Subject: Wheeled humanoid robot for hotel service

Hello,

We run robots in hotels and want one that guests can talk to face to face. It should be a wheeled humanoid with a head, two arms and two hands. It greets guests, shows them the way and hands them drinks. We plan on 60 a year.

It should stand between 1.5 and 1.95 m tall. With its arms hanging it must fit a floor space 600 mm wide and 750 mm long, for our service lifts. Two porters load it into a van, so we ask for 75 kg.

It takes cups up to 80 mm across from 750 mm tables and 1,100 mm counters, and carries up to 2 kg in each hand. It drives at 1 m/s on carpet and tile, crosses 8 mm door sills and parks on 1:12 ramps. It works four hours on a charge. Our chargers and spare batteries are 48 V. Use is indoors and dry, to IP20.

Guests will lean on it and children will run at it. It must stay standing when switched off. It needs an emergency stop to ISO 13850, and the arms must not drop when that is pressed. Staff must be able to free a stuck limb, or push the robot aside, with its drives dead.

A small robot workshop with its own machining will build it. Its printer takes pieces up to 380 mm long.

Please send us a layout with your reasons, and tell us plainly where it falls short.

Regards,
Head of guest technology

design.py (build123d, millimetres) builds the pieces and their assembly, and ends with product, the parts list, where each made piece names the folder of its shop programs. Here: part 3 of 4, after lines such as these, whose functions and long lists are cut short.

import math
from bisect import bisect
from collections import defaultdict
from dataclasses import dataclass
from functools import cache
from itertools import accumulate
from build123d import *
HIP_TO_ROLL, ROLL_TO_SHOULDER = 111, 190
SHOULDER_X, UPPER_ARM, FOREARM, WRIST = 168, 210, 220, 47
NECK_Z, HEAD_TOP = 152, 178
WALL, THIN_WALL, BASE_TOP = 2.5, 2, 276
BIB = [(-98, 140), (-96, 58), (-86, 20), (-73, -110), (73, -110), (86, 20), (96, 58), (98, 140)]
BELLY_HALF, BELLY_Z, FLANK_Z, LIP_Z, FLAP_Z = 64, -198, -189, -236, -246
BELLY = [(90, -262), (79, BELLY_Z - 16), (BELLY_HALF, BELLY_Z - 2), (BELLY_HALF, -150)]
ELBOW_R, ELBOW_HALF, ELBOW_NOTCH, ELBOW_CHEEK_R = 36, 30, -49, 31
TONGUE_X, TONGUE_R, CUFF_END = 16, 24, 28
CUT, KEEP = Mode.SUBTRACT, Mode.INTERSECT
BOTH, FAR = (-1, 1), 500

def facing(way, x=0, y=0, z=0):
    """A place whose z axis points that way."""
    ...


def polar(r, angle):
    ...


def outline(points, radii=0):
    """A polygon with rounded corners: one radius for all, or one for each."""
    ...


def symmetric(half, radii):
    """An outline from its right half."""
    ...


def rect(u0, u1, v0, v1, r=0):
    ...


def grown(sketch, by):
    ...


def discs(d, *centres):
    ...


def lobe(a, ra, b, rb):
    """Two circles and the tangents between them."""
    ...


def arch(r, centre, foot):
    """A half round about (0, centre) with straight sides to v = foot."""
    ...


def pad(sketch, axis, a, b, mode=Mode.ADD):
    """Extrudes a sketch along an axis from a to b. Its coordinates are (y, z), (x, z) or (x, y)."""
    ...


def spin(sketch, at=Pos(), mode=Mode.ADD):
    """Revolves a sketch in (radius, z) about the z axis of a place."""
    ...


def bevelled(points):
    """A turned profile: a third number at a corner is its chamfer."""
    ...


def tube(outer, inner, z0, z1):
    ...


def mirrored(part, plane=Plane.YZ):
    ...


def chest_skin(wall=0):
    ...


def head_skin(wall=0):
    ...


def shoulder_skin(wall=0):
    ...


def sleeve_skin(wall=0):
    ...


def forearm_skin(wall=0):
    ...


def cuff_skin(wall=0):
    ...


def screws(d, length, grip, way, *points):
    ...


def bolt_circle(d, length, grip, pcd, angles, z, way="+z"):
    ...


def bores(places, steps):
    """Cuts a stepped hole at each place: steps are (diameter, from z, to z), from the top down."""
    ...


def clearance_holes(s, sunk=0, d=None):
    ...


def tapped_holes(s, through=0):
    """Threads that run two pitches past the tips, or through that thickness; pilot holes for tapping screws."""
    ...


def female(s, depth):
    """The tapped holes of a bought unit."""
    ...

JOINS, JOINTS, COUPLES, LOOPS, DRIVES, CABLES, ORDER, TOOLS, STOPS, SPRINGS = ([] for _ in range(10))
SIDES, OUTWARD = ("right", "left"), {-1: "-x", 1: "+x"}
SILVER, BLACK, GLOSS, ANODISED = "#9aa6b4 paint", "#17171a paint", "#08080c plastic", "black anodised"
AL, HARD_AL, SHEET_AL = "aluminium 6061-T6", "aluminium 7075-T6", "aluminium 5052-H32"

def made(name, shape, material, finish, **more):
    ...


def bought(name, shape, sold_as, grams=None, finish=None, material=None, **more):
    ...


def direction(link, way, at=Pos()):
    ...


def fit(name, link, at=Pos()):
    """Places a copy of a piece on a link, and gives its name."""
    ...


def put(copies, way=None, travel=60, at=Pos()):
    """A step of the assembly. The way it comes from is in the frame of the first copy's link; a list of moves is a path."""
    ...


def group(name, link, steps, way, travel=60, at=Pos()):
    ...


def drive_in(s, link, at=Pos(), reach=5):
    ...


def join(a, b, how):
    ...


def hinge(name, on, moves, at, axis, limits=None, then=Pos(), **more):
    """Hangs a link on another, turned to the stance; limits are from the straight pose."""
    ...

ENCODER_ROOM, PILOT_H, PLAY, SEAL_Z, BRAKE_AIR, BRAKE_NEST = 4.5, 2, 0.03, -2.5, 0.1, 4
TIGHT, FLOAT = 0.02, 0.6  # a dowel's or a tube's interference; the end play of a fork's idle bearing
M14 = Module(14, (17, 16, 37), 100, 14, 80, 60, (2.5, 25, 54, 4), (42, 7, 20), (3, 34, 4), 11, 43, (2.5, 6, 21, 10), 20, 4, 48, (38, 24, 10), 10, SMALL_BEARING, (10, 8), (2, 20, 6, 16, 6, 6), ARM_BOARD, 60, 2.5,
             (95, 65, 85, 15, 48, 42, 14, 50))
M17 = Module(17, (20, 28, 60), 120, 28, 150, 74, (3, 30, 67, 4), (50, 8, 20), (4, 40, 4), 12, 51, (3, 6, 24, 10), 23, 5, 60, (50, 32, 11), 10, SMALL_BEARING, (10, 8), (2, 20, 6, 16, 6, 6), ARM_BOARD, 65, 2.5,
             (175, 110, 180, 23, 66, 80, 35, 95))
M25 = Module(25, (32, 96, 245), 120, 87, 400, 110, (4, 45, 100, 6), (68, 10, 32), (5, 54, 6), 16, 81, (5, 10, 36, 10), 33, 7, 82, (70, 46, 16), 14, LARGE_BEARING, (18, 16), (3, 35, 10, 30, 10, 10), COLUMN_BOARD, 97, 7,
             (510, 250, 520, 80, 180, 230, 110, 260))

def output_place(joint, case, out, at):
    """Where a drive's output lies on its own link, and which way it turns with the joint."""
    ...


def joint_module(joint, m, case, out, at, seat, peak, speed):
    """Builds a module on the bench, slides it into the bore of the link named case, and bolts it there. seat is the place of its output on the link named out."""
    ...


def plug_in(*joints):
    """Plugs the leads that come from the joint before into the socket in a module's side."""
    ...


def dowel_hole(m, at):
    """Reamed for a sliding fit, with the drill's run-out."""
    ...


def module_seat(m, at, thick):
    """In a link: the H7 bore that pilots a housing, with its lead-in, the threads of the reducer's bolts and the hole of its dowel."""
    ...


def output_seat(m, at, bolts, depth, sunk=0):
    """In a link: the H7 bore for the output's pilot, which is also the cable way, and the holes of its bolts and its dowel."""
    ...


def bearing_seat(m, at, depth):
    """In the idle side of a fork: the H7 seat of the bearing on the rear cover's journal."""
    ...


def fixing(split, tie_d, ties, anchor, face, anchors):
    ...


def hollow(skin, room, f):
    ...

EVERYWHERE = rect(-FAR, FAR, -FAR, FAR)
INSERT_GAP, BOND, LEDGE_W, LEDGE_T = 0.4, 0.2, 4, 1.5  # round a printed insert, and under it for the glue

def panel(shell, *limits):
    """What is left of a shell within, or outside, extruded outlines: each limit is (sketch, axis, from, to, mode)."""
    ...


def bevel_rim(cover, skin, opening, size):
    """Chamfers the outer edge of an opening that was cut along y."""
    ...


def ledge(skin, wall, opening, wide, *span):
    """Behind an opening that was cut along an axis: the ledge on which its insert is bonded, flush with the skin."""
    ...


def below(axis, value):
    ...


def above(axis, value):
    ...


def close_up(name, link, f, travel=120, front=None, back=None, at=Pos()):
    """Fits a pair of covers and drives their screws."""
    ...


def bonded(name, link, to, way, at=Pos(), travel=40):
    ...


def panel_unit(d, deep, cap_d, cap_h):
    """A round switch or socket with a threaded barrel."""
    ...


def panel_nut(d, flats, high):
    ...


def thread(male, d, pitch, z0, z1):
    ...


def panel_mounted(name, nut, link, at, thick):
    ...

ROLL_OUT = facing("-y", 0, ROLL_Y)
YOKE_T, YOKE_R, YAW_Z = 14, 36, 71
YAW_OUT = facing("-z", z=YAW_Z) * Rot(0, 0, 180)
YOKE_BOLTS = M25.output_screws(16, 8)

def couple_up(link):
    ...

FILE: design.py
# ---------------------------------------------------------------- bought hollow servo of wrists and neck
SERVO_D, SERVO_L, SERVO_FLANGE, SERVO_PILOT, SERVO_BORE = 42, 36, 28, 12, 7
CORNERS = (45, 135, 225, 315)


def horn_screws(grip):
    return bolt_circle(2.5, 8 if grip < 5 else 10, grip, 20, CORNERS, grip)


def case_screws(grip):
    return bolt_circle(2.5, 8 if grip < 5 else 14, grip, 34, CORNERS, -SERVO_L - grip, "-z")


def servo_case():
    with BuildPart() as p:
        spin(bevelled([(SERVO_FLANGE / 2 + 0.03, -1), (SERVO_D / 2, -1, 1), (SERVO_D / 2, -SERVO_L, 0.5), (SERVO_BORE / 2, -SERVO_L), (SERVO_BORE / 2, -9.05), (SERVO_FLANGE / 2 + 0.03, -9.05)]))
        tapped_holes(case_screws(4), through=6)
    return p.part


def servo_output():
    with BuildPart() as p:
        spin(bevelled([(SERVO_BORE / 2, 1.5), (SERVO_PILOT / 2 - PLAY / 2, 1.5, 0.5), (SERVO_PILOT / 2 - PLAY / 2, 0), (SERVO_FLANGE / 2, 0), (SERVO_FLANGE / 2, -9), (SERVO_BORE / 2, -9)]))
        tapped_holes(horn_screws(4), through=6.5)
    return p.part


def horn_seat(at, grip):
    bores([at], [(SERVO_PILOT, grip, 0)])
    clearance_holes(horn_screws(grip).at(at))


def case_seat(at, grip):
    bores([at], [(14, -SERVO_L, -SERVO_L - grip)])
    clearance_holes(case_screws(grip).at(at))


SERVO = "hollow servo actuator 42 mm, 48 V 40 W, strain wave 100:1, crossed roller, spring-applied pin brake, two encoders, CAN driver with two torque-off inputs and a brake release input"
bought("Servo case", servo_case, SERVO, 180, ANODISED, "aluminium", threads=female(case_screws(4), 6))
bought("Servo output", servo_output, SERVO, 35, "blackened steel", "steel", threads=female(horn_screws(4), 6.5))


def servo(joint, case, out, at, grip, speed):
    """Screws a servo by its back to the link named case."""
    pair = [fit("Servo case", case, at), fit("Servo output", out, output_place(joint, case, out, at)[0])]
    DRIVES.append({"joint": joint, "by": pair, "rated": 4, "peak": 10, "speed": speed, "brake": True})
    return put(pair, "+z", 50, at) + drive_in(case_screws(grip), case, at)


# ---------------------------------------------------------------- chest, about the middle of the shoulder axis
CHEST_YAW = Pos(0, 0, -ROLL_TO_SHOULDER) * YAW_OUT * Rot(0, 0, 120)
FLOOR_Z, FLOOR_T, FLOOR_HALF = YAW_Z - ROLL_TO_SHOULDER + M25.shoulder, 14, 52
PITCH_X, SIDE_T, SIDE_HALF, BRIDGE_Z, BRIDGE_T, TRAY_T = 109, 12, 44, 38, 10, 2
SIDE_X = PITCH_X - M17.shoulder
SIDE_MID = SIDE_X - SIDE_T / 2
NECK_YAW = Pos(0, 0, BRIDGE_Z + BRIDGE_T + SERVO_L)
COLLAR_Z, COLLAR_GAP, BEZEL_D, FLAP_T, FLAP_LAP, LIP_END, LIP_R = 46, 0.5, 84, 1.5, 9, -40, 80
SIDE_BOLTS = screws(5, 16, 7, "-z", *((SIDE_MID, y, FLOOR_Z + FLOOR_T - 7) for y in (-30, 0, 30)))
BRIDGE_BOLTS = screws(4, 16, 7, "+x", *((SIDE_X - SIDE_T + 7, y, BRIDGE_Z + BRIDGE_T / 2) for y in (-15, 15)))
TRAY_SCREWS = screws(3, 8, TRAY_T, "+y", *((s * SIDE_MID, SIDE_HALF + TRAY_T, z) for s in BOTH for z in (-45, 21)))
COMPUTER_SCREWS = screws(3, 8, TRAY_T, "-y", *((s * 48, SIDE_HALF, z) for s in BOTH for z in (-55, 21)))
SWITCH_SCREWS = screws(3, 8, TRAY_T, "+y", *((s * 30, -SIDE_HALF, -51) for s in BOTH))
HUB_X, FUSE_X, BOX_Z, BOX_FRONT = (-40, 48), (49, 71), (-63, -30), -SIDE_HALF - TRAY_T - 26
FUSE_SCREWS = screws(3, 8, TRAY_T, "+y", *((sum(FUSE_X) / 2, -SIDE_HALF, z) for z in (-58, -47)))
SPEAKER_AT = [facing("-y", s * 48, -SIDE_HALF - TRAY_T, -7) for s in BOTH]
SPEAKER_SCREWS = screws(3, 8, TRAY_T, "-z", (-12, 0, -TRAY_T), (12, 0, -TRAY_T))
COLLAR_SCREWS = screws(2.9, 19, BRIDGE_T, "-z", *((s * 44, 0, BRIDGE_Z) for s in BOTH))
CHEST_FIX = fixing(4, 2.9, [(s * x, z) for s in BOTH for x, z in ((92, -60), (86, -160))], (4, 12, 4), FLOOR_HALF, [(s * 58, FLOOR_Z + FLOOR_T / 2) for s in BOTH])
DISPLAY, DISPLAY_AT = (45, 58, 5), Pos(0, -118, -34) * Rot(-9, 0, 0)
CHEST_CAMERA_AT, STOP_AT = Pos(0, -121, -88), facing("+y", 0, 95, -110)
DEPTH_SCREWS = screws(3, 8, 3, "+y", (-14, 23, 0), (14, 23, 0))
BIB_OUTLINE, BELLY_OUTLINE = outline(BIB, [0, 30, 150, 42, 42, 150, 30, 0]), symmetric(BELLY, [0, 30, 2, 0])
HARD_CHEST = symmetric([(BELLY_HALF - 6, BELLY_Z), (BELLY_HALF + 20, FLANK_Z), (FAR, FLANK_Z), (FAR, FAR)], [60, 60, 0, 0])


def make_chest_floor():
    with BuildPart() as p:
        pad(rect(-SIDE_X, SIDE_X, -FLOOR_HALF, FLOOR_HALF, 8), "z", FLOOR_Z, FLOOR_Z + FLOOR_T)
        module_seat(M25, CHEST_YAW, FLOOR_T)
        for turn in (0, 180):
            clearance_holes(SIDE_BOLTS.at(Rot(0, 0, turn)), sunk=FLOOR_T)
        tapped_holes(CHEST_FIX.anchors)
    return p.part


def make_chest_side():
    with BuildPart() as p:
        pad(rect(-SIDE_HALF, SIDE_HALF, FLOOR_Z + FLOOR_T, BRIDGE_Z + BRIDGE_T + 1, [0, 0, 20, 20]), "x", SIDE_X - SIDE_T, SIDE_X)
        module_seat(M17, facing("+x", PITCH_X), SIDE_T)
        dowel_hole(M17, facing("+x", PITCH_X) * Rot(0, 0, 180) * M17.case_pin)  # as the left side
        tapped_holes(SIDE_BOLTS)
        clearance_holes(BRIDGE_BOLTS, sunk=SIDE_T)
        for turn in (0, 180):
            tapped_holes(TRAY_SCREWS.at(Rot(0, 0, turn)))
    return p.part


def make_neck_bridge():
    with BuildPart() as p:
        pad(rect(SIDE_T - SIDE_X, SIDE_X - SIDE_T, -22, 22), "z", BRIDGE_Z, BRIDGE_Z + BRIDGE_T)
        case_seat(NECK_YAW, BRIDGE_T)
        clearance_holes(COLLAR_SCREWS)
        for turn in (0, 180):
            tapped_holes(BRIDGE_BOLTS.at(Rot(0, 0, turn)))
    return p.part


def make_chest_tray():
    """Braces the chest sides. The same plate carries the computer behind, and speakers, hub and fuse box in front."""
    flip = Rot(0, 0, 180)
    with BuildPart() as p:
        pad(rect(-SIDE_X, SIDE_X, -64, 31, 5), "y", SIDE_HALF, SIDE_HALF + TRAY_T)
        pad(rect(-22, 22, -44, 17, 8), "y", 0, FAR, CUT)  # cable window
        pad(rect(-66, -38, -37, -26, 4), "y", 0, FAR, CUT)  # trunk window
        for bolts in (TRAY_SCREWS, COMPUTER_SCREWS, SWITCH_SCREWS.at(flip), FUSE_SCREWS.at(flip), *(SPEAKER_SCREWS.at(flip * at) for at in SPEAKER_AT)):
            clearance_holes(bolts)
    return p.part


def display_block(margin, front, back):
    with BuildPart() as p:
        pad(rect(-DISPLAY[0] / 2 - margin, DISPLAY[0] / 2 + margin, -DISPLAY[1] / 2 - margin, DISPLAY[1] / 2 + margin, 2 + margin), "y", front, back)
    return p.part


def camera_block(margin, front, back):
    with BuildPart() as p:
        pad(lobe((-22, 0), 10 + margin, (22, 0), 10 + margin), "y", front, back)
    return p.part


@cache
def chest_shell():
    with BuildPart() as room:
        add(chest_skin(WALL))
        add(DISPLAY_AT * display_block(2.5, -20, DISPLAY[2]), mode=CUT)
        add(CHEST_CAMERA_AT * camera_block(2, -20, 10), mode=CUT)
        bores([STOP_AT], [(50, 20, -3)])
    with BuildPart() as p:
        add(hollow(chest_skin(), room.part, CHEST_FIX))
        pad(discs(BEZEL_D + 1), "x", -FAR, FAR, CUT)
        pad(HARD_CHEST, "y", -FAR, FAR, KEEP)
    return p.part


def make_chest_cover_front():
    cover = panel(chest_shell(), below("y", CHEST_FIX.split), (BIB_OUTLINE, "y", -FAR, FAR, CUT))
    with BuildPart() as p:
        add(bevel_rim(cover, chest_skin(), BIB_OUTLINE, 1.5))
        add(panel(ledge(chest_skin, WALL, BIB_OUTLINE, LEDGE_W, "y", -FAR, 0), below("z", COLLAR_Z - 3)))
    return p.part


def make_chest_cover_back():
    with BuildPart() as p:
        add(panel(chest_shell(), above("y", CHEST_FIX.split)))
        pad(BIB_OUTLINE & rect(-FAR, FAR, COLLAR_Z, FAR), "y", -FAR, FAR, CUT)
        bores([STOP_AT], [(45, 20, 0), (22.3, 0, -4)])  # 22 mm panel hole of the stop button
        for z in range(-51, 11, 9):  # air for the computer
            pad(lobe((-36, z), 2, (36, z), 2), "y", 70, FAR, CUT)
    return p.part


def make_chest_panel():
    with BuildPart() as p:
        add(panel(chest_shell(), (grown(BIB_OUTLINE, -INSERT_GAP) & rect(-FAR, FAR, -FAR, COLLAR_Z), "y", -FAR, 0, KEEP)))
        add(DISPLAY_AT * display_block(0.05, -20, 20), mode=CUT)
        add(CHEST_CAMERA_AT * camera_block(0.1, 0, 20), mode=CUT)
        add(CHEST_CAMERA_AT * camera_block(-2, -20, 1), mode=CUT)
        pad(discs(1.5, *((s * x, z) for s in BOTH for x in (46, 52, 58) for z in (-14, -22, -30, -38))), "y", -FAR, 0, CUT)  # speaker holes
    return p.part


def belly_bowl(wall=0):
    """Follows the chest's wall above the arch, and slopes in below it."""
    with BuildPart() as p:
        add(chest_skin(WALL + BOND + wall))
        r, foot = LIP_R - 2.4 * wall, LIP_Z - wall
        spin(outline([(0, foot), (r, foot), (r + 70, foot + 70), (0, foot + 70)]), Rot(0, 0, 60), KEEP)
    return p.part


def make_belly_panel():
    """The soft black lip in the arch that takes the thigh when the hip bends."""
    with BuildPart() as p:
        add(panel(belly_bowl(), (grown(BELLY_OUTLINE, -INSERT_GAP), "y", -FAR, LIP_END, KEEP), below("z", BELLY_Z + FLAP_LAP)))
        add(belly_bowl(FLAP_T), mode=CUT)
    return p.part


@cache
def make_left_waist_flap():
    """The chest's lower edge from the arch round to the middle of the back. It hides the gap over the thigh, and folds when the waist rolls."""
    hem = outline([(-150, FLAP_Z), (0, FLAP_Z), (150, FLAP_Z + 18), (150, 0), (-150, 0)])
    with BuildPart() as p:
        add(panel(chest_skin(WALL + BOND), (hem, "x", 0.2, FAR, KEEP), (Pos(0, FLAP_LAP) * HARD_CHEST, "y", -FAR, FAR, CUT), (BELLY_OUTLINE, "y", -FAR, 0, CUT)))
        add(chest_skin(WALL + BOND + FLAP_T), mode=CUT)
    return p.part


def make_right_waist_flap():
    return mirrored(make_left_waist_flap())


def make_collar():
    with BuildPart() as room:
        add(chest_skin(WALL))
        bores(COLLAR_SCREWS.places, [(9, -BRIDGE_T, -200)])
    with BuildPart() as p:
        add(chest_skin())
        pad(grown(BIB_OUTLINE, -COLLAR_GAP) & rect(-FAR, FAR, COLLAR_Z + COLLAR_GAP, FAR), "y", -FAR, FAR, KEEP)
        add(room.part, mode=CUT)
        tapped_holes(COLLAR_SCREWS)
    return p.part


def make_shoulder_bezel():
    """The black ring between chest and arm, over the rim of the shoulder pitch module."""
    with BuildPart() as p:
        spin(bevelled([(29, -1), (29, 7), (BEZEL_D / 2, 7, 2), (BEZEL_D / 2, -10), (M17.od / 2 + 0.1, -10, 0.5), (M17.od / 2 + 0.1, -1)]))
    return p.part


def computer():
    y = SIDE_HALF + TRAY_T
    with BuildPart() as p:
        pad(rect(-55, 55, -63, 29, 4), "y", y, y + 18)
        for x in range(-48, 49, 8):
            pad(rect(x - 1, x + 1, -59, 25), "y", y + 18, y + 36)
        pad(discs(62, (0, -17)), "y", y + 18, y + 37)
        pad(discs(58, (0, -17)) - discs(24, (0, -17)), "y", y + 26, y + 37, CUT)
        tapped_holes(COMPUTER_SCREWS, through=8)
    return p.part


def tray_box(span, bolts):
    with BuildPart() as p:
        pad(rect(*span, *BOX_Z, 3), "y", BOX_FRONT, -SIDE_HALF - TRAY_T)
        tapped_holes(bolts, through=8)
    return p.part


def speaker():
    with BuildPart() as p:
        spin(outline([(0, 0), (20, 0), (20, 40), (17, 40), (6, 35), (0, 36)]))
        tapped_holes(SPEAKER_SCREWS, through=8)
    return p.part


def depth_camera():
    with BuildPart() as p:
        add(camera_block(0, 0, 20))
        pad(discs(8, (-23, 0), (0, 0), (23, 0)), "y", 0, 1, CUT)
        tapped_holes(DEPTH_SCREWS, through=6.5)
    return p.part


made("Chest floor", make_chest_floor, AL, "aluminium")
made("Chest side", make_chest_side, AL, "aluminium")
made("Neck bridge", make_neck_bridge, AL, "aluminium")
made("Chest tray", make_chest_tray, SHEET_AL, "aluminium")
made("Chest cover front", make_chest_cover_front, "PA12", SILVER)
made("Chest cover back", make_chest_cover_back, "PA12", SILVER, inside=BLACK)
made("Left waist flap", make_left_waist_flap, "rubber NBR", "#9aa6b4 rubber")
made("Right waist flap", make_right_waist_flap, "rubber NBR", "#9aa6b4 rubber")
made("Chest panel", make_chest_panel, "resin", GLOSS)
made("Belly panel", make_belly_panel, "rubber NBR", "black rubber")
made("Collar", make_collar, "PA12", BLACK)
made("Shoulder bezel", make_shoulder_bezel, "PA12", BLACK)
bought("Computer", computer, "embedded computer 275 TOPS, 64 GB, 24 V 60 W, with heat sink and fan", 560, "aluminium", threads=female(COMPUTER_SCREWS, 8))
bought("Bus hub", lambda: tray_box(HUB_X, SWITCH_SCREWS), "Ethernet and CAN switch with 48 V to 24 V 120 W converter", 130, "aluminium", threads=female(SWITCH_SCREWS, 8))
bought("Fuse box", lambda: tray_box(FUSE_X, FUSE_SCREWS), "three-way mini blade fuse box 58 V with return bar, fuses 10 A, 10 A and 3 A", 30, "black plastic", threads=female(FUSE_SCREWS, 8))
bought("Speaker", speaker, "boxed speaker 40 mm, 4 ohm 3 W", 55, "black plastic", threads=female(SPEAKER_SCREWS, 8))
bought("Chest display", lambda: display_block(0, 0, DISPLAY[2]), "TFT display 2.8 inch, 5 V 0.5 W", 22, "#4a5fc0 plastic")
bought("Depth camera", depth_camera, "stereo depth camera, USB 5 V 2 W", 45, "#1c1c22 plastic", threads=female(DEPTH_SCREWS, 6.5))
bought("Stop button", lambda: panel_unit(22, 28, 36, 20), "emergency stop switch 22 mm, two NC contacts, 48 V 3 A", 40, "#c0281e plastic", threads=thread(True, 22, 1, 0, -14))
bought("Panel nut M22", lambda: panel_nut(22, 27, 3), "panel nut M22 x 1", 5, "stainless steel", "steel", threads=thread(False, 22, 1, 0, 3))


def build_chest():
    hinge("waist yaw", "waist", "chest", Pos(0, 0, ROLL_TO_SHOULDER), "+z", (-90, 90))
    hinge("neck yaw", "chest", "neck", Pos(0, 0, NECK_Z), "+z", (-80, 80))
    waist = put(fit("Chest floor", "chest")) + joint_module("waist yaw", M25, "chest", "waist", CHEST_YAW, YAW_OUT, 120, 90) + plug_in("waist yaw")
    waist += put(fit("Waist yoke", "waist"), "-z") + drive_in(YOKE_BOLTS, "waist", YAW_OUT)
    turns = (Rot(0, 0, 0), Rot(0, 0, 180))
    for turn in turns:
        waist += put(fit("Chest side", "chest", turn), "+z") + drive_in(SIDE_BOLTS, "chest", turn, 20)
    steps = group("waist", "waist", waist, "-y", 130) + drive_in(YOKE_BOLTS, "waist", ROLL_OUT) + couple_up("waist")
    bridge = put(fit("Neck bridge", "chest")) + servo("neck yaw", "chest", "neck", NECK_YAW, BRIDGE_T, 120) + put(fit("Collar", "chest"), "+z") + drive_in(COLLAR_SCREWS, "chest")
    steps += group("neck bridge", "chest", bridge, "+z") + drive_in(BRIDGE_BOLTS, "chest") + drive_in(BRIDGE_BOLTS, "chest", turns[1])
    return steps


def fit_trays():
    """After the arms, whose plugs they cover."""
    steps, turns = [], (Rot(0, 0, 0), Rot(0, 0, 180))
    back = put(fit("Chest tray", "chest")) + put(fit("Computer", "chest"), "+y") + drive_in(COMPUTER_SCREWS, "chest")
    front = put(fit("Chest tray", "chest", turns[1])) + put(fit("Bus hub", "chest"), "-y") + drive_in(SWITCH_SCREWS, "chest") + put(fit("Fuse box", "chest"), "-y") + drive_in(FUSE_SCREWS, "chest")
    for at in SPEAKER_AT:
        front += put(fit("Speaker", "chest", at), "-y") + drive_in(SPEAKER_SCREWS, "chest", at)
    for name, tray, turn in zip(("computer tray", "speaker tray"), (back, front), turns):
        steps += group(name, "chest", tray, "+y", at=turn) + drive_in(TRAY_SCREWS, "chest", turn)
    return steps


def cover_chest():
    shell, bib = fit("Chest cover front", "chest"), fit("Chest panel", "chest")
    join(bib, shell, "glue")
    front = (put(shell) + put(bib, "-y", 100) + bonded("Belly panel", "chest", shell, "+y", travel=130) + bonded("Chest display", "chest", bib, direction("base", "-y", DISPLAY_AT), DISPLAY_AT)
             + bonded("Depth camera", "chest", bib, "+y", CHEST_CAMERA_AT, 140))
    shell = fit("Chest cover back", "chest")
    back = put(shell) + panel_mounted("Stop button", "Panel nut M22", "chest", STOP_AT, 3)
    for side in SIDES:
        back += bonded(f"{side.title()} waist flap", "chest", shell, "-y", travel=90)
    return close_up("Chest cover", "chest", CHEST_FIX, 160, front, back)


# ---------------------------------------------------------------- neck and head, about the nodding axis
TONGUE_T, NOD = 5, 30
TONGUE_OUT = facing("+x", TONGUE_X)
NECK_FOOT = Pos(0, 0, -NECK_Z) * NECK_YAW
FACE_Y, FACE_R, FACE_HALF, FACE_Z = -38, 65, 42, (50, 104)
HEAD_CAMERA_AT, MIC_AT, FAN_AT = Pos(0, -84, 118), Pos(0, -21, 151), facing("+y", 0, 43, 76)
MIC_H, MIC_PORTS = 5, [MIC_AT * Pos(*polar(22, a)) for a in range(30, 360, 60)]
FAN_SCREWS = screws(2.2, 13, 8, "+z", (12, 12, 8), (-12, -12, 8))  # 24 mm hole square of a 30 mm fan
HEAD_FIX = fixing(12, 2.2, [(-55, 16), (55, 16), (8, 162)], (2.9, 13, 4), 43, [(-27, 76), (27, 76)])
VISOR = outline([(-21, -9), (21, -9), (62, 52), (62, 141), (-62, 141), (-62, 52)], [22, 22, 100, 53, 53, 100])
VISOR_Y, VISOR_APEX, VISOR_LEDGE_Y = -80, (0, -30, 45), -66
COLLAR_ROOM = outline([(0, 74), (51, 74), (37, 114), (35, 128), (0, 128)]), Rot(-NOD, 0, 0) * Pos(0, 0, -NECK_Z)  # under the chin, with the head bowed
EAR = lobe((-14, 74), 7, (-38, 32), 5)
HEAD_PLATE_X, HEAD_PLATE_T, HEAD_PLATE_TOP, INSERT_L = TONGUE_X - SERVO_L, 4, 100, 6
HEAD_PLATE_SCREWS = screws(3, 10, HEAD_PLATE_T, "-x", *((HEAD_PLATE_X - HEAD_PLATE_T, s * 14, z) for s in BOTH for z in (56, 94)))


def make_neck_bracket():
    foot = NECK_FOOT.position.Z
    with BuildPart() as p:
        pad(Rot(0, 0, -90) * arch(SERVO_FLANGE / 2, 0, TONGUE_X), "z", foot, foot + 4)
        pad(arch(SERVO_FLANGE / 2, 0, foot), "x", TONGUE_X, TONGUE_X + TONGUE_T)
        horn_seat(NECK_FOOT, 4)
        horn_seat(TONGUE_OUT, TONGUE_T)
    return p.part


def face_band(r0, r1):
    return (discs(2 * r1, (0, FACE_Y)) - discs(2 * r0, (0, FACE_Y))) & rect(-FACE_HALF, FACE_HALF, -FAR, FACE_Y)


def make_head_plate():
    """The head's spine, from the nodding servo's back up between the frame's two shelves."""
    with BuildPart() as p:
        pad(rect(-SERVO_D / 2, SERVO_D / 2, -SERVO_D / 2, HEAD_PLATE_TOP, [20, 20, 4, 4]), "x", HEAD_PLATE_X - HEAD_PLATE_T, HEAD_PLATE_X)
        case_seat(TONGUE_OUT, HEAD_PLATE_T)
        clearance_holes(HEAD_PLATE_SCREWS)
    return p.part


def insert_holes(s):
    bores(s.places, [(s.d + 1, -s.grip, -s.grip - INSERT_L - 0.8)])


def set_inserts(s, link, into):
    inserts = [fit("Insert M3", link, at * Pos(0, 0, -s.grip)) for at in s.places]
    JOINS.extend([insert, into, "press"] for insert in inserts)
    return put(inserts, "+z", 15, s.places[0])


def make_head_frame():
    """Carries the curved display, the camera, the microphones and the fan."""
    x, half = HEAD_PLATE_X, SERVO_D / 2 + 0.5
    with BuildPart() as p:
        pad(rect(-half, half, *FACE_Z), "x", x, x + 8)
        pad(rect(-45, 10, *FACE_Z), "x", x, x + 4)
        pad(rect(-36, -6, FACE_Z[1], 150), "x", -23, -18)  # the microphones' stalk, beside the driver's way to the camera's screws
        for z in (FACE_Z[0] - 3, FACE_Z[1]):
            pad(lobe((0, FACE_Y), FACE_R, (0, 0), FACE_R) & rect(-FACE_HALF, FACE_HALF, -FAR, 43, 12), "z", z, z + 3)
            pad(rect(-12, 28, -54, 28, 10), "z", z, z + 3, CUT)
        pad(face_band(FACE_R - 2, FACE_R), "z", *FACE_Z)
        pad(rect(-8, 8, 72, 82, 2), "y", -FAR, -60, CUT)
        pad(rect(-32, 32, *FACE_Z), "y", 40, 43)
        pad(discs(9, (-27, 76), (27, 76)), "y", 31, 43)
        for place in FAN_SCREWS.at(FAN_AT).places:
            spin(rect(0, 3, -15.5, -FAN_SCREWS.grip), place)
        tapped_holes(FAN_SCREWS.at(FAN_AT))
        bores([FAN_AT], [(26, 1, -4)])
        pad(rect(-22, 22, FACE_Z[1], 126), "y", -64, -61)
        bores([HEAD_CAMERA_AT * facing("+y")], [(10, 24, 19)])
        pad(discs(56, (0, -21)) - discs(12, (0, -21)), "z", 148, 151)
        pad(rect(x - HEAD_PLATE_T - 0.5, x, -half, half), "z", 0, FACE_Z[0], CUT)  # slot for the head plate
        insert_holes(HEAD_PLATE_SCREWS)
        clearance_holes(DEPTH_SCREWS.at(HEAD_CAMERA_AT))
        tapped_holes(HEAD_FIX.anchors)
    return p.part


@cache
def head_shell():
    with BuildPart() as p:
        add(hollow(head_skin(), head_skin(THIN_WALL), HEAD_FIX))
        pad(lobe((0, -28), 30, (0, 10), 37), "z", -FAR, 14, CUT)
        spin(*COLLAR_ROOM, CUT)
    return p.part


def visor_cone(less=0):
    """The visor's outline, drawn toward a point in the head, so that its rim stands nearly square to the skin."""
    rim = Plane.XZ.offset(-VISOR_Y) * (grown(VISOR, -2 * less) if less else VISOR)  # it leans some 60 degrees
    ends = [scale(rim, k, about=VISOR_APEX, mode=Mode.PRIVATE) for k in (0.8, 1.8)]
    with BuildPart() as p:
        loft(ends, ruled=True)
    return p.part


def make_head_shell_front():
    """The wall is thicker round the face, and rebated for the visor. A duct leads from the crown down to the gasket of each microphone"""
    with BuildPart() as ducts:
        for at in MIC_PORTS:
            spin(rect(0, 2.5, MIC_H, 40), at)
        add(head_skin(THIN_WALL / 2), mode=KEEP)
    with BuildPart() as lining:
        add(panel(head_skin(THIN_WALL - 0.5), below("y", VISOR_LEDGE_Y)))
        add(head_skin(THIN_WALL + BOND + LEDGE_T), mode=CUT)
        add(visor_cone(LEDGE_W), mode=CUT)
        spin(*COLLAR_ROOM, CUT)
    with BuildPart() as rebate:
        add(visor_cone())
        add(head_skin(THIN_WALL + BOND), mode=CUT)
    with BuildPart() as p:
        add(panel(head_shell(), below("y", HEAD_FIX.split), (EAR, "x", -FAR, FAR, CUT)))
        add(lining.part)
        add(rebate.part, mode=CUT)
        add(ducts.part)
        add(ledge(head_skin, THIN_WALL, EAR, LEDGE_W / 2, "x", -FAR, FAR))
        bores(MIC_PORTS, [(2, 40, 0)])
    return p.part


def make_head_shell_back():
    with BuildPart() as p:
        add(panel(head_shell(), above("y", HEAD_FIX.split)))
        for z in range(64, 90, 6):
            pad(lobe((-14, z), 1.2, (14, z), 1.2), "y", 55, FAR, CUT)
    return p.part


def make_visor():
    """Smoked, so that the display shines through it."""
    with BuildPart() as p:
        add(head_shell())
        add(visor_cone(INSERT_GAP), mode=KEEP)
    return p.part


@cache
def make_left_ear_light():
    return panel(head_shell(), (grown(EAR, -INSERT_GAP), "x", 60, FAR, KEEP))


def make_right_ear_light():
    return mirrored(make_left_ear_light())


def face_display():
    with BuildPart() as p:
        pad(face_band(FACE_R + 0.05, FACE_R + 1.5), "z", FACE_Z[0] + 1, FACE_Z[1] - 3)
    return p.part


def fan():
    with BuildPart() as p:
        pad(rect(-15, 15, -15, 15, 2), "z", 0, 8)
        pad(discs(27) - discs(12), "z", 1, 8, CUT)
        pad(discs(7, *(polar(9.7, a) for a in range(0, 360, 60))), "z", 0, 1, CUT)
        clearance_holes(FAN_SCREWS)
    return p.part


made("Neck bracket", make_neck_bracket, HARD_AL, ANODISED)
made("Head plate", make_head_plate, AL, ANODISED)
made("Head frame", make_head_frame, "PA12", "#26262a plastic")
made("Head shell front", make_head_shell_front, "PA12", BLACK)

made("Head shell back", make_head_shell_back, "PA12", BLACK)
made("Visor", make_visor, "resin", "#0b1020 plastic")
made("Left ear light", make_left_ear_light, "resin", "#5b8cff plastic")
made("Right ear light", make_right_ear_light, "resin", "#5b8cff plastic")
bought("Face display", face_display, "flexible OLED display 90 x 50 with edge LEDs for the ear lights, 5 V 2 W", 10, "#7fb4ff plastic")
bought("Microphone array", lambda: tube(56, 6, 0, MIC_H), "six-microphone array board with a 5 V header, between a foam cushion and a foam gasket, USB 5 V 0.5 W", 14, "green plastic")
bought("Neck bush", lambda: tube(SERVO_PILOT - 0.05, 9, 1.5, 5), "nylon cable bush for a 12 mm hole", 0.2, "black plastic", "PA6")
bought("Head fan", fan, "fan 30 x 30 x 8, 5 V 0.5 W", 6, "black plastic")


def build_head():
    hinge("neck pitch", "neck", "head", Pos(), "+x", (-NOD, NOD))
    frame = fit("Head frame", "head")
    core = put(frame) + set_inserts(HEAD_PLATE_SCREWS, "head", frame) + put(fit("Head plate", "head"), "-z", 70) + drive_in(HEAD_PLATE_SCREWS, "head")
    core += (servo("neck pitch", "head", "neck", TONGUE_OUT, HEAD_PLATE_T, 120) + put(fit("Depth camera", "head", HEAD_CAMERA_AT), "-y") + drive_in(DEPTH_SCREWS, "head", HEAD_CAMERA_AT, 110)
             + bonded("Face display", "head", frame, "-y") + bonded("Microphone array", "head", frame, "+z", MIC_AT) + put(fit("Head fan", "head", FAN_AT), "+y") + drive_in(FAN_SCREWS, "head", FAN_AT))
    steps = put(fit("Neck bracket", "neck"), "+z") + drive_in(horn_screws(4), "neck", NECK_FOOT) + bonded("Neck bush", "neck", "Neck bracket-1", "+z", NECK_FOOT)
    steps += group("head core", "head", core, "-x", 90) + drive_in(horn_screws(TONGUE_T), "neck", TONGUE_OUT)
    shell = fit("Head shell front", "head")
    face = put(shell) + bonded("Visor", "head", shell, "-y", travel=80) + bonded("Left ear light", "head", shell, "+x") + bonded("Right ear light", "head", shell, "-x")
    return steps + close_up("Head shell", "head", HEAD_FIX, 140, face)


# ---------------------------------------------------------------- arms; left and right share all pieces down to the palm but the cuffs
ROLL_FACE, ELBOW_FACE, TURN_Z, RING_T, IDLE_Y, IDLE_T, SLOT_HALF = 37, 32, -121, 12, 30.5, 4.6, 26.5
IDLE_HEAD_R, IDLE_HEAD_T, WRIST_LINK_T = 16.5, 5.6, 8
SHOULDER_ROLL, ELBOW_OUT, TURN_OUT = facing("-y", 0, -ROLL_FACE), facing("+x", ELBOW_FACE), facing("-z", z=TURN_Z)
SHOULDER_ROOT, SHOULDER_R = facing("+x", PITCH_X - SHOULDER_X), 41
RING_Z = TURN_Z + M14.shoulder
RING_MID = RING_Z + RING_T / 2
QUARTER = Rot(0, 0, 90)
FLEX_OUT = facing("-y", 0, -SERVO_L / 2)
ROOT_BOLTS, ROLL_BOLTS, TURN_BOLTS, ELBOW_BOLTS = M17.output_screws(10, 4), M17.output_screws(10, 5), M14.output_screws(10, 5), M14.output_screws(8, 4)
IDLE_SCREWS = screws(2.5, 8, 2, "+y", *((s * 6.5, IDLE_Y + 2, RING_MID) for s in BOTH))
ELBOW_WEB, LINK_R = (ELBOW_FACE - M14.shoulder - RING_T, ELBOW_FACE - M14.shoulder), 22
BARREL_SCREW = screws(2.5, 8, 3, "+y", (sum(ELBOW_WEB) / 2, LINK_R + 3, 45))
SHOULDER_FIX = fixing(-3, 2.2, [(-27, -54), (27, -54)], (2.5, 8, 3.4), IDLE_Y + IDLE_T, [(0, -50)])
SLEEVE_FIX = fixing(-3, 2.2, [(-20, -143), (22, -143)], (2.5, 8, 3), LINK_R, [(sum(ELBOW_WEB) / 2, -142)])
FOREARM_FIX = fixing(0, 2.2, [(-18, -54), (18, -54)], (2.5, 8, 2.5), M14.od / 2, [(0, RING_MID)])
CUFF_FIX = {s: fixing(0, 2.2, [(-17 * s, -142), (-15 * s, -178)], (2.5, 8, 3), SERVO_FLANGE / 2, [(s * (TONGUE_X + TONGUE_T / 2), -150)]) for s in BOTH}
LOOP_AT = (facing("+y", 0, 29.5, -182), facing("+y", 0, 30.5, -167))  # where the hand's and the camera's cable leave the cuff
SPLITTER_Z = (-156, -140)


def make_shoulder_link():
    """The black link from the pitch module's output to the ring round the roll module."""
    root, half, r = PITCH_X - SHOULDER_X, ROLL_FACE - M17.shoulder, 26
    with BuildPart() as p:
        pad(discs(2 * r), "x", root, root + ROOT_BOLTS.grip)
        pad(outline([(root + 4, -r), (-8, -SHOULDER_R), (SHOULDER_R, -SHOULDER_R), (SHOULDER_R, SHOULDER_R), (-8, SHOULDER_R), (root + 4, r)], [0, 40, 40, 40, 40, 0]), "y", -half, half)
        pad(rect(root + 4, root + 19, -11, 11, 4.5), "y", -half, half, CUT)  # cable window
        output_seat(M17, SHOULDER_ROOT, ROOT_BOLTS, 10)
        module_seat(M17, SHOULDER_ROLL * QUARTER, 2 * half)
    return p.part


def make_shoulder_ring():
    """The black barrel in the fork of the shoulder cap, one on each face of the link."""
    long = SLOT_HALF - 0.6 - ROLL_FACE + M17.shoulder
    with BuildPart() as p:
        spin(bevelled([(M17.od / 2 + 0.2, 0, 0.5), (SHOULDER_R, 0), (SHOULDER_R, long, 1), (M17.od / 2 + 0.2, long)]))
        pad(rect(-5, 5, 4.5, FAR, 1.5), "x", -FAR, 0, CUT)  # notch for the plug
    return p.part


def limb_frame(m, face, bolts, foot):
    """A cheek on a hinge's output that runs down into the ring round the next turning module."""
    thick, r, top = bolts.grip, m.output[0] / 2, RING_Z + RING_T
    ring = outline([(-11, -foot), (11, -foot), (30, -13), (30, 13), (12, IDLE_Y), (-12, IDLE_Y), (-30, 13), (-30, -13)], 3)
    with BuildPart() as p:
        pad(outline([(-face - thick, r), (-face, r), (-face, -m.od / 2 - 6), (-25.5, top), (IDLE_Y, top), (IDLE_Y, RING_Z), (-foot, RING_Z), (-foot, top + 6), (-face - thick, -m.od / 2 - 14)],
                    [0, 0, 20, 5.5, 0, 0, 0, 20, 20]), "x", -30, 30)
        pad(outline([(-r, r), (r, r), (r, -16), (13, top), (31, top), (31, -FAR), (-31, -FAR), (-31, top), (-13, top), (-r, -16)], [r - 1, r - 1, 30, 5.5, 0, 0, 0, 0, 5.5, 30]), "y", -FAR, FAR, KEEP)
        pad(EVERYWHERE - ring, "z", RING_Z, top + 6, CUT)
        output_seat(m, facing("-y", 0, -face), bolts, thick)
        module_seat(M14, TURN_OUT, RING_T + 8)
        pad(lobe((0, -44), 4.5, (0, TURN_Z + M14.rim + 2), 4.5), "y", -FAR, 0, CUT)  # slot for cables and plug
        tapped_holes(IDLE_SCREWS, through=10)
    return p.part


def make_upper_arm_frame():
    return limb_frame(M17, ROLL_FACE, ROLL_BOLTS, 34)


def make_forearm_frame():
    with BuildPart() as p:
        add(limb_frame(M14, ELBOW_FACE, ELBOW_BOLTS, 33))
        tapped_holes(FOREARM_FIX.anchors.at(QUARTER.inverse()), through=8)
    return p.part


def make_idle_cheek():
    """The far side of the shoulder's and of the elbow's fork; its head is thicker, for the bearing."""
    r = IDLE_HEAD_R
    with BuildPart() as p:
        pad(outline([(-r, r), (r, r), (11, RING_Z + 1), (-11, RING_Z + 1)], [r - 1, r - 1, 4, 4]), "y", IDLE_Y, IDLE_Y + IDLE_HEAD_T)
        pad(rect(-FAR, FAR, -FAR, -r), "y", IDLE_Y + IDLE_T, FAR, CUT)
        bearing_seat(M17, SHOULDER_ROLL, 10)
        clearance_holes(IDLE_SCREWS, sunk=5)
        tapped_holes(SHOULDER_FIX.anchors, through=IDLE_T)
    return p.part


def make_elbow_link():
    """From the upper arm's turning output to the ring round the elbow module."""
    under = TURN_Z - TURN_BOLTS.grip
    with BuildPart() as p:
        pad(discs(2 * LINK_R), "z", under, TURN_Z)
        with BuildSketch(Plane.YZ.offset(ELBOW_WEB[0])) as web:
            add(rect(-LINK_R, LINK_R, -UPPER_ARM, under))
            add(discs(M14.od, (0, -UPPER_ARM)))
            fillet([v for v in web.vertices() if 1 - UPPER_ARM < v.Y < under - 1], 10)
            add(rect(-11, 11, under - 26, under, 5.5), mode=CUT)  # cable window
        extrude(amount=RING_T)
        output_seat(M14, TURN_OUT, TURN_BOLTS, 11)
        module_seat(M14, Pos(0, 0, -UPPER_ARM) * ELBOW_OUT * QUARTER, RING_T)
        tapped_holes(SLEEVE_FIX.anchors)
        tapped_holes(BARREL_SCREW.at(Pos(0, 0, -UPPER_ARM)))
    return p.part


def make_wrist_link():
    """From the forearm's turning output down the tongue to the wrist."""
    under, r, slot_r, slot_end = TURN_Z - TURN_BOLTS.grip, SERVO_FLANGE / 2, 3.5, -194
    with BuildPart() as p:
        pad(Rot(0, 0, -90) * arch(LINK_R, 0, TONGUE_X + WRIST_LINK_T), "z", under, TURN_Z)
        pad(outline([(-LINK_R, TURN_Z), (LINK_R, TURN_Z), (LINK_R, under), (r, under), (r, -FOREARM), (-r, -FOREARM), (-r, under), (-LINK_R, under)], [0, 0, 0, 7, 0, 0, 7, 0]) + discs(2 * r, (0, -FOREARM)),
            "x", TONGUE_X, TONGUE_X + WRIST_LINK_T)
        pad(rect(-FAR, FAR, -FAR, 20 - FOREARM) + rect(-slot_r, slot_r, -FAR, slot_end), "x", TONGUE_X + TONGUE_T, FAR, CUT)  # room for the horn's screws and the servo's cable
        output_seat(M14, TURN_OUT, TURN_BOLTS, TURN_BOLTS.grip)
        horn_seat(Pos(0, 0, -FOREARM) * TONGUE_OUT, TONGUE_T)
        pad(lobe((0, -180), slot_r, (0, slot_end), slot_r), "x", 0, FAR, CUT)  # cable slot
        for s in BOTH:
            tapped_holes(CUFF_FIX[s].anchors.at(Rot(0, 0, 90 - 90 * s)))
    return p.part


WRIST_BACK, WRIST_T = TONGUE_X - SERVO_L, 3.5


def make_wrist_block():
    """Holds the two wrist servos by their backs, square to each other."""
    x, r = WRIST_BACK - WRIST_T, SERVO_L / 2 + WRIST_T
    with BuildPart() as p:
        pad(arch(r, 0, r - WRIST), "x", x, WRIST_BACK)
        pad(rect(x, 14, -r, r), "z", r - WRIST, -r)
        pad(outline([(x, r - WRIST), (14, r - WRIST), (21, 8 - WRIST), (21, -21 - WRIST), (x, -21 - WRIST)], [0, 0, 15, 21, 21]), "y", SERVO_L / 2, r)
        case_seat(TONGUE_OUT, WRIST_T)
        case_seat(Pos(0, 0, -WRIST) * FLEX_OUT, WRIST_T)
    return p.part


def make_wrist_cap():
    with BuildPart() as p:
        spin(rect(0, 25, WRIST_BACK - 9, TONGUE_X - 2, [0, 7, 2, 0]), facing("+x"))
        pad(arch(SERVO_L / 2 + WRIST_T + 0.05, 0, -FAR) + rect(-FAR, FAR, -FAR, -9), "x", WRIST_BACK - WRIST_T, FAR, CUT)
        pad(arch(20, 0, -FAR), "x", WRIST_BACK - 7, FAR, CUT)
    return p.part


@cache
def shoulder_shell():
    return panel(hollow(shoulder_skin(), shoulder_skin(THIN_WALL), SHOULDER_FIX), (rect(-SLOT_HALF, SLOT_HALF, -44, FAR, 16), "x", -FAR, FAR, CUT))


def make_shoulder_cap_front():
    return panel(shoulder_shell(), below("y", SHOULDER_FIX.split))


def make_shoulder_cap_back():
    return panel(shoulder_shell(), above("y", SHOULDER_FIX.split))


@cache
def sleeve_shell():
    return panel(hollow(sleeve_skin(), sleeve_skin(THIN_WALL), SLEEVE_FIX), (discs(84, (0, 18 - UPPER_ARM)), "y", -FAR, FAR, CUT))


def make_arm_sleeve_front():
    return panel(sleeve_shell(), below("y", SLEEVE_FIX.split))


def make_arm_sleeve_back():
    return panel(sleeve_shell(), above("y", SLEEVE_FIX.split))


def make_elbow_barrel():
    with BuildPart() as room:
        pad(lobe((0, 0), ELBOW_R - THIN_WALL, (0, 90), 22 - THIN_WALL), "x", -FAR, FAR)
        bores(BARREL_SCREW.places, [(8.5, 20, -BARREL_SCREW.grip)])
    with BuildPart() as p:
        pad(lobe((0, 0), ELBOW_R, (0, 90), 22), "x", -ELBOW_HALF, ELBOW_HALF)
        add(room.part, mode=CUT)
        pad(arch(41.5, 18, -FAR), "y", -FAR, FAR, KEEP)
        clearance_holes(BARREL_SCREW, sunk=20)
    return p.part


@cache
def forearm_shell():
    half = ELBOW_HALF + 1.4
    return panel(hollow(forearm_skin(), forearm_skin(THIN_WALL), FOREARM_FIX), (rect(-half, half, ELBOW_NOTCH, FAR, 12), "y", -FAR, -1, CUT), (rect(-half, half, -22, FAR, 2), "y", -2, FAR, CUT))


def make_forearm_cover_front():
    return panel(forearm_shell(), below("y", FOREARM_FIX.split))


def make_forearm_cover_back():
    return panel(forearm_shell(), above("y", FOREARM_FIX.split))


@cache
def cuff_shell():
    return panel(hollow(cuff_skin(), cuff_skin(THIN_WALL), CUFF_FIX[1]), (arch(SERVO_FLANGE / 2 + 0.5, -FOREARM, CUFF_END + 4 - FOREARM), "x", TONGUE_X - 5, TONGUE_X + TONGUE_T, CUT))


def make_left_cuff_front():
    return panel(cuff_shell(), below("y", 0))


def make_left_cuff_back():
    with BuildPart() as p:
        add(panel(cuff_shell(), above("y", 0)))
        for at in LOOP_AT:
            spin(rect(0, 7, -2, 0), at)
        bores(LOOP_AT, [(10, 5, 0), (6, 0, -3)])  # seats of the grommets
    return p.part


def make_right_cuff_front():
    return mirrored(make_left_cuff_front())


def make_right_cuff_back():
    return mirrored(make_left_cuff_back())


def wrist_splitter():
    with BuildPart() as p:
        pad(rect(-5, TONGUE_X, -6, 6, 1), "z", *SPLITTER_Z)
    return p.part


def grommet():
    with BuildPart() as p:
        spin(outline([(1.6, -3.5), (4.5, -3.5), (4.5, -2), (3, -2), (3, 0), (4.5, 0), (4.5, 1.5), (1.6, 1.5)], [0, 1, 0, 0, 0, 0, 1, 0]))
    return p.part


made("Shoulder link", make_shoulder_link, HARD_AL, ANODISED)
made("Upper arm frame", make_upper_arm_frame, HARD_AL, ANODISED)
made("Forearm frame", make_forearm_frame, HARD_AL, ANODISED)
made("Idle cheek", make_idle_cheek, HARD_AL, ANODISED)
made("Elbow link", make_elbow_link, HARD_AL, ANODISED)
made("Wrist link", make_wrist_link, HARD_AL, ANODISED)
made("Wrist block", make_wrist_block, HARD_AL, ANODISED)
made("Shoulder ring", make_shoulder_ring, "PA12", BLACK)
made("Wrist cap", make_wrist_cap, "PA12", BLACK)
made("Shoulder cap front", make_shoulder_cap_front, "PA12", SILVER)
made("Shoulder cap back", make_shoulder_cap_back, "PA12", SILVER)
made("Arm sleeve front", make_arm_sleeve_front, "PA12", SILVER)
made("Arm sleeve back", make_arm_sleeve_back, "PA12", SILVER)
made("Elbow barrel", make_elbow_barrel, "PA12", BLACK)
made("Forearm cover front", make_forearm_cover_front, "PA12", SILVER)
made("Forearm cover back", make_forearm_cover_back, "PA12", SILVER)
made("Left cuff front", make_left_cuff_front, "PA12", SILVER)
made("Left cuff back", make_left_cuff_back, "PA12", SILVER)
made("Right cuff front", make_right_cuff_front, "PA12", SILVER)
made("Right cuff back", make_right_cuff_back, "PA12", SILVER)
bought("Grommet", grommet, "rubber grommet 3 x 6 x 2", 0.3, "black rubber", "rubber")
bought("Wrist splitter", wrist_splitter, "harness splitter with keyed sockets and two fuses, 3 A and 1 A, 63 V", 6, "black plastic")

# ---------------------------------------------------------------- hands: the left one, its back toward +x and its thumb toward -y
# A lead-screw actuator pushes the forked crank of each finger; a crossed link curls the tip with the knuckle.
# Each finger is built with its actuator on a frame of its own, which hooks into the palm under the screwed back of the hand.
PALM_TOP, PALM_HALF, PALM_FRONT, PALM_BACK, KNUCKLE_Z, KNUCKLE_ROOM = -28, 38, -13, 12, -88, 12
FINGERS = {"index": (-28.5, "Long"), "middle": (-9.5, "Long"), "ring": (9.5, "Long"), "little": (28.5, "Short")}
PHALANX, FINGER_HALF, LUG_HALF, SLIT_HALF, PIN, CRANK, CROSS = 36, 8, 3, 0.8, 2, 6, 4
PIN_SEAT, PIN_EYE, THUMB_EYE = PIN - 0.05, PIN + 0.05, PIN + 0.3  # a pin is pressed into its reamed seat, and runs in a reamed or a printed eye
LINK_END = (CROSS, CROSS - PHALANX)
RAM_W, RAM_Z = 12, (14, 52)
ROD, FRAME_HALF, FRAME_FLOOR, LUG_FRONT, HOOK_Z = 4, 7.2, -2.5, -7, (43, 48)
THUMB_X, THUMB_Y, THUMB_Z, THUMB_HALF = -12, -30, -50, 6.5
# Open and opposed, the thumb's pad is 100 from the fingers; on a cup of 80 the two pads lie opposite each other.
THUMB_KNUCKLE, THUMB_BEND, THUMB_STROKE = Pos(76, 0, -27) * Rot(0, -70, 0), Rot(0, 25, 0), 10
# The thumb swings on a spindle in two eyes of the palm, above and below its hub; the servo's tang only turns it.
SPINDLE_D, SPINDLE_END, HUB_D, EYE_Z, TANG, TANG_L = 8, -26, 15, (-20, -5), 3, 4
SPINDLE_PIN, SPINDLE_EYE, TANG_SLOT = Pos(0, 0, sum(EYE_Z) / 2), SPINDLE_D + 0.1, (TANG + 0.1, TANG_L + 0.5)
PALM_PIN, PALM_DOWELS = 3, [(0, s * 11) for s in BOTH]
PALM_SCREWS = screws(3, 10, 4, "+z", *((x, s * y, PALM_TOP + 4) for x, y in ((-8, 7), (7, 13)) for s in BOTH))
LID_SCREWS = screws(2.2, 9.5, WALL, "+x", *((PALM_BACK + WALL, s * y, z) for s in BOTH for y, z in ((19, -71.5), (27, -32))))
PLATE_AT, PLATE_T = facing("-x", PALM_FRONT, 11, -53), 5.5
PLATE_SCREWS = screws(2.2, 6.5, 2, "+z", *((sx * 20.5, sy * 11, 2) for sx in BOTH for sy in BOTH))
HAND_CAMERA_SCREWS = screws(3, 8, WALL, "-x", (PALM_BACK, 0, -42), (PALM_BACK, 0, -60))
LOOP_IN = (-8, -39)
HAND_BOARD, HAND_HOLES, HAND_BOARD_AT = (28, 40, 1), [(-10.5, -10), (10.5, -10)], facing("-x", -5, 10, -57)
HAND_PLUGS, HAND_PLUG_H = [(-8, -16.5), (0, -16.5), (8, -16.5), (-3.7, -11), (3.7, -11), (-9.5, -4)], 3.5
HAND_BOARD_SCREWS = screws(2.2, 6.5, 1, "+z", *((*p, 1) for p in HAND_HOLES))


def make_hand_bracket():
    r, y = SERVO_FLANGE / 2, -SERVO_L / 2
    with BuildPart() as p:
        pad(arch(r, 0, PALM_TOP), "y", y - 4, y)
        pad(rect(-r, r, y, 17), "z", PALM_TOP, PALM_TOP + 4)
        horn_seat(FLEX_OUT, 4)
        clearance_holes(PALM_SCREWS)
        pad(discs(PALM_PIN - TIGHT, *PALM_DOWELS), "z", PALM_TOP, PALM_TOP + 4, CUT)
    return p.part


def make_finger_frame():
    """Cradle for the actuator and lug for the knuckle. The rod's square nose slides in the lug's slot, which takes the crank's side thrust."""
    with BuildPart() as p:
        pad(rect(FRAME_FLOOR, 8, -FRAME_HALF, FRAME_HALF), "z", KNUCKLE_ROOM, HOOK_Z[1])
        pad(rect(LUG_FRONT, PALM_BACK, -FRAME_HALF, FRAME_HALF), "z", KNUCKLE_ROOM, RAM_Z[0])
        pad(rect(FRAME_FLOOR - 2.3, 0, -FRAME_HALF, FRAME_HALF), "z", *HOOK_Z)
        pad(outline([(LUG_FRONT, RAM_Z[0]), (LUG_FRONT, 1.5), (-2.5, -3), (0, -12), (PALM_BACK, -12), (PALM_BACK, RAM_Z[0])], [0, 3, 3, 3, 6, 0]), "y", -LUG_HALF, LUG_HALF)
        pad(rect(0, FAR, -RAM_W / 2 - 0.1, RAM_W / 2 + 0.1), "z", RAM_Z[0], FAR, CUT)
        pad(rect(CRANK - ROD / 2 - 0.1, CRANK + ROD / 2 + 0.1, -CRANK - 2.4, RAM_Z[0]), "y", -LUG_HALF, LUG_HALF, CUT)
        pad(rect(-FAR, 1.5, -FAR, 8), "y", -SLIT_HALF, SLIT_HALF, CUT)
        pad(discs(PIN_SEAT, (0, 0), (-CROSS, CROSS)), "y", -FAR, FAR, CUT)
    return p.part


def ram_pocket():
    """Open to the back, for the thumb's actuator and its rod."""
    with BuildPart() as p:
        pad(rect(-RAM_W / 2 - 0.1, RAM_W / 2 + 0.1, RAM_Z[0] - 0.1, RAM_Z[1] + 0.1), "x", 0, 20)
        pad(rect(-2.5, 2.5, KNUCKLE_ROOM - 1, RAM_Z[1] + 6), "x", CRANK - ROD / 2 - 0.1, 20)
    return p.part


def palm_outline():
    return outline([(-PALM_HALF, KNUCKLE_Z + KNUCKLE_ROOM), (PALM_HALF, KNUCKLE_Z + KNUCKLE_ROOM), (PALM_HALF, PALM_TOP), (-PALM_HALF, PALM_TOP)], [2, 2, 9, 9])


@cache
def make_left_palm():
    foot, floor, half = KNUCKLE_Z + KNUCKLE_ROOM, HAND_BOARD_AT.position.X, FRAME_HALF + 0.1
    with BuildPart() as p:
        pad(palm_outline(), "x", PALM_FRONT, PALM_BACK)
        pad(rect(PALM_FRONT, 20, -PALM_HALF, PALM_HALF, 4), "z", -FAR, 0, KEEP)
        pad(rect(THUMB_X - 8.5, FRAME_FLOOR, -PALM_HALF, -11.4, 4), "z", THUMB_Z + EYE_Z[1], PALM_TOP)  # ball of the thumb, with the upper eye
        pad(rect(THUMB_X - 8, FRAME_FLOOR, -PALM_HALF, THUMB_Y + 8, [7, 0, 0, 7]), "z", foot, THUMB_Z + EYE_Z[0])  # lower eye
        pad(rect(THUMB_X - 6.1, THUMB_X + 6.1, THUMB_Y - 6.1, THUMB_Y + 17.1), "z", THUMB_Z, 0, CUT)  # servo pocket
        pad(rect(-FAR, THUMB_X + HUB_D / 2 + 0.4, -FAR, THUMB_Y + 17.1), "z", *(THUMB_Z + z for z in EYE_Z), CUT)
        pad(discs(SPINDLE_EYE, (THUMB_X, THUMB_Y)), "z", foot, THUMB_Z, CUT)
        for y, _ in FINGERS.values():
            for x, z0, z1 in ((FRAME_FLOOR, 0, HOOK_Z[1]), (LUG_FRONT - 0.1, 0, RAM_Z[0] + 0.05), (floor, HOOK_Z[0] - 0.05, HOOK_Z[1])):
                pad(rect(y - half, y + half, KNUCKLE_Z + z0, KNUCKLE_Z + z1), "x", x, FAR, CUT)
        pad(rect(-y - half, y + half, KNUCKLE_Z + HOOK_Z[1], KNUCKLE_Z + RAM_Z[1] + 0.05), "x", floor, FAR, CUT)  # wire channel
        pad(rect(-10.3, 30.5, -71.3, KNUCKLE_Z + RAM_Z[1] + 0.05), "x", -FAR, floor, CUT)  # board pocket
        pad(discs(5, LOOP_IN), "y", 19, FAR, CUT)  # way in for the wrist loop
        pad(discs(4, (-9, -46), (-9, -60)), "y", -16, 0, CUT)  # leads of the thumb
        pad(discs(PALM_PIN + TIGHT, *PALM_DOWELS), "z", KNUCKLE_Z + RAM_Z[1], 0, CUT)
        insert_holes(PALM_SCREWS)
        bores(HAND_CAMERA_SCREWS.places, [(6.2, 3.5, 0)])
        for bolts in (LID_SCREWS, PLATE_SCREWS.at(PLATE_AT), HAND_BOARD_SCREWS.at(HAND_BOARD_AT)):
            tapped_holes(bolts)
    return p.part


def make_right_palm():
    return mirrored(make_left_palm(), Plane.XZ)


def make_hand_back():
    with BuildPart() as p:
        pad(palm_outline(), "x", PALM_BACK, PALM_BACK + WALL)
        chamfer(p.faces().sort_by(Axis.X)[-1].edges(), 1)
        clearance_holes(LID_SCREWS)
        clearance_holes(HAND_CAMERA_SCREWS)
    return p.part


def make_palm_plate():
    """The rigid lid over the hand board and its plugs, which carries the pad."""
    with BuildPart() as p:
        pad(rect(-24.2, 24.2, -22.2, 22.2, 3), "z", 0, PLATE_T)
        pad(rect(-16.5, 16.5, -20.5, 20.5, 1), "z", 0, PLATE_T - WALL, CUT)
        clearance_holes(PLATE_SCREWS, sunk=PLATE_T)
    return p.part


def make_palm_pad():
    with BuildPart() as p:
        pad(rect(-17, 17, -21.5, 21.5, 4), "z", 0, 2)
    return p.part


def make_phalanx():
    with BuildPart() as p:
        with BuildSketch(Plane.XZ):
            add(outline([(-3.6, 1.5), (5.2, 10.2), (10.2, 5.2), (FINGER_HALF, 0), (FINGER_HALF, -PHALANX - 7.5), (-FINGER_HALF, -PHALANX - 7.5), (-FINGER_HALF, -10), (-1.6, -4.8), (-3.6, -1.5)],
                        [3, 1, 1, 6, 7.5, 7.5, 2, 2.2, 2]))
            add(Rot(0, 0, 45) * lobe((CRANK - 0.2, 0), 1.05, (20, 0), 1.05), mode=CUT)
            add(discs(PIN_EYE), mode=CUT)
            add(discs(PIN_EYE, (0, -PHALANX)), mode=CUT)
        extrude(amount=FINGER_HALF, both=True)
        pad(EVERYWHERE - rect(6.5, 20, 10 - PHALANX, -KNUCKLE_ROOM - 2), "y", -LUG_HALF - 0.2, LUG_HALF + 0.2, CUT)
    return p.part


def tip_body(r, start, length):
    """A tapered, round-ended finger with a flat for its pad."""
    with BuildPart() as p:
        spin(outline([(0, -start), (r, -start), (r - 1.5, -length), (0, -length)], [0, 1, r - 2, 0]))
        pad(rect(-FAR, 3 - r, -FAR, 16 - length), "y", -FAR, FAR, CUT)
    return p.part


TIPS = {"Long": 40, "Short": 27, "Thumb": 44}


def fingertip(length):
    with BuildPart() as p:
        add(tip_body(FINGER_HALF, 8.6, length))
        pad(outline([(-6, -10), (-6, 2), (2, 6.6), (6.4, 6.6), (6.4, -10)], [0, 4, 3, 2.4, 0]), "y", -LUG_HALF, LUG_HALF)
        pad(rect(-FAR, FAR, -3.5, FAR), "y", -SLIT_HALF, SLIT_HALF, CUT)
        pad(discs(PIN_SEAT, (0, 0), (CROSS, CROSS)), "y", -FAR, FAR, CUT)
    return p.part


def make_long_fingertip():
    return fingertip(TIPS["Long"])


def make_short_fingertip():
    return fingertip(TIPS["Short"])


def make_finger_pad():
    with BuildPart() as p:
        pad(rect(-6, 6, -4, 4, 3), "z", 0, 2)
    return p.part


def make_finger_link():
    ends = (-CROSS, CROSS), LINK_END
    with BuildPart() as p:
        with BuildSketch(Plane.XZ):
            add(lobe(ends[0], 1.4, ends[1], 1.4))
            add(discs(4.4, *ends))
            add(discs(PIN_EYE, *ends), mode=CUT)
        extrude(amount=0.5, both=True)
    return p.part


def make_thumb_base():
    """The rod's nose slides on the back of the knuckle's lug, and on under a hook, which takes the crank's side thrust past mid-stroke."""
    low, high, rail = EYE_Z[0] + 0.2, EYE_Z[1] - 0.2, CRANK - ROD / 2 - 0.1
    hook, mouth, end = CRANK + ROD / 2 + 0.1, CRANK - 2.5, CRANK - 2.5 - THUMB_STROKE
    with BuildPart() as sleeve:
        pad(rect(-5, RAM_W + 0.5, -9, 9, [6, 2, 2, 6]), "z", KNUCKLE_ROOM, RAM_Z[1] + 4)
        pad(outline([(LUG_FRONT, KNUCKLE_ROOM + 1), (LUG_FRONT, 1.5), (0, -12), (RAM_W + 0.5, -12), (RAM_W + 0.5, mouth), (hook, mouth), (hook, end), (rail, end), (rail, KNUCKLE_ROOM + 1)],
                    [0, 3, 3, 5, 2, 1, 0.8, 0.8, 0]), "y", -LUG_HALF, LUG_HALF)
    with BuildPart() as p:
        add(THUMB_KNUCKLE * sleeve.part)
        pad(discs(HUB_D), "z", low, high)
        pad(outline([(0, high), (26, high), (48, low), (0, low)]), "y", -5, 5)
        add(THUMB_KNUCKLE * ram_pocket(), mode=CUT)
        bores([at * facing("+y") for at in (THUMB_KNUCKLE, SPINDLE_PIN)], [(PIN_SEAT, 10, -10)])
        pad(discs(SPINDLE_D + TIGHT), "z", low, high, CUT)
    return p.part


def spindle_blank():
    with BuildPart() as p:
        spin(bevelled([(0, SPINDLE_END), (SPINDLE_D / 2, SPINDLE_END, 0.5), (SPINDLE_D / 2, -0.3, 0.5), (0, -0.3)]))
    return p.part


def make_thumb_spindle():
    with BuildPart() as p:
        add(spindle_blank())
        pad(rect(-FAR, FAR, -TANG_SLOT[0] / 2, TANG_SLOT[0] / 2), "z", -TANG_SLOT[1], 0, CUT)
        bores([SPINDLE_PIN * facing("+y")], [(PIN + TIGHT, 10, -10)])
    return p.part


def make_thumb_tip():
    with BuildPart() as p:
        add(THUMB_BEND * tip_body(9.5, 12, TIPS["Thumb"]))
        pad(outline([(-6, 1), (5.2, 10.2), (10.2, 5.2), (-1, -16), (-11, -11)], [4, 1, 1, 0, 0]), "y", -THUMB_HALF, THUMB_HALF)
        pad(Rot(0, 0, 45) * lobe((CRANK - 0.2, 0), 1.1, (20, 0), 1.1) + discs(THUMB_EYE), "y", -FAR, FAR, CUT)
        pad(Rot(0, 0, -THUMB_BEND.orientation.Y) * rect(-FAR, FAR, -11, FAR), "y", -LUG_HALF - 0.2, LUG_HALF + 0.2, CUT)
    return p.part
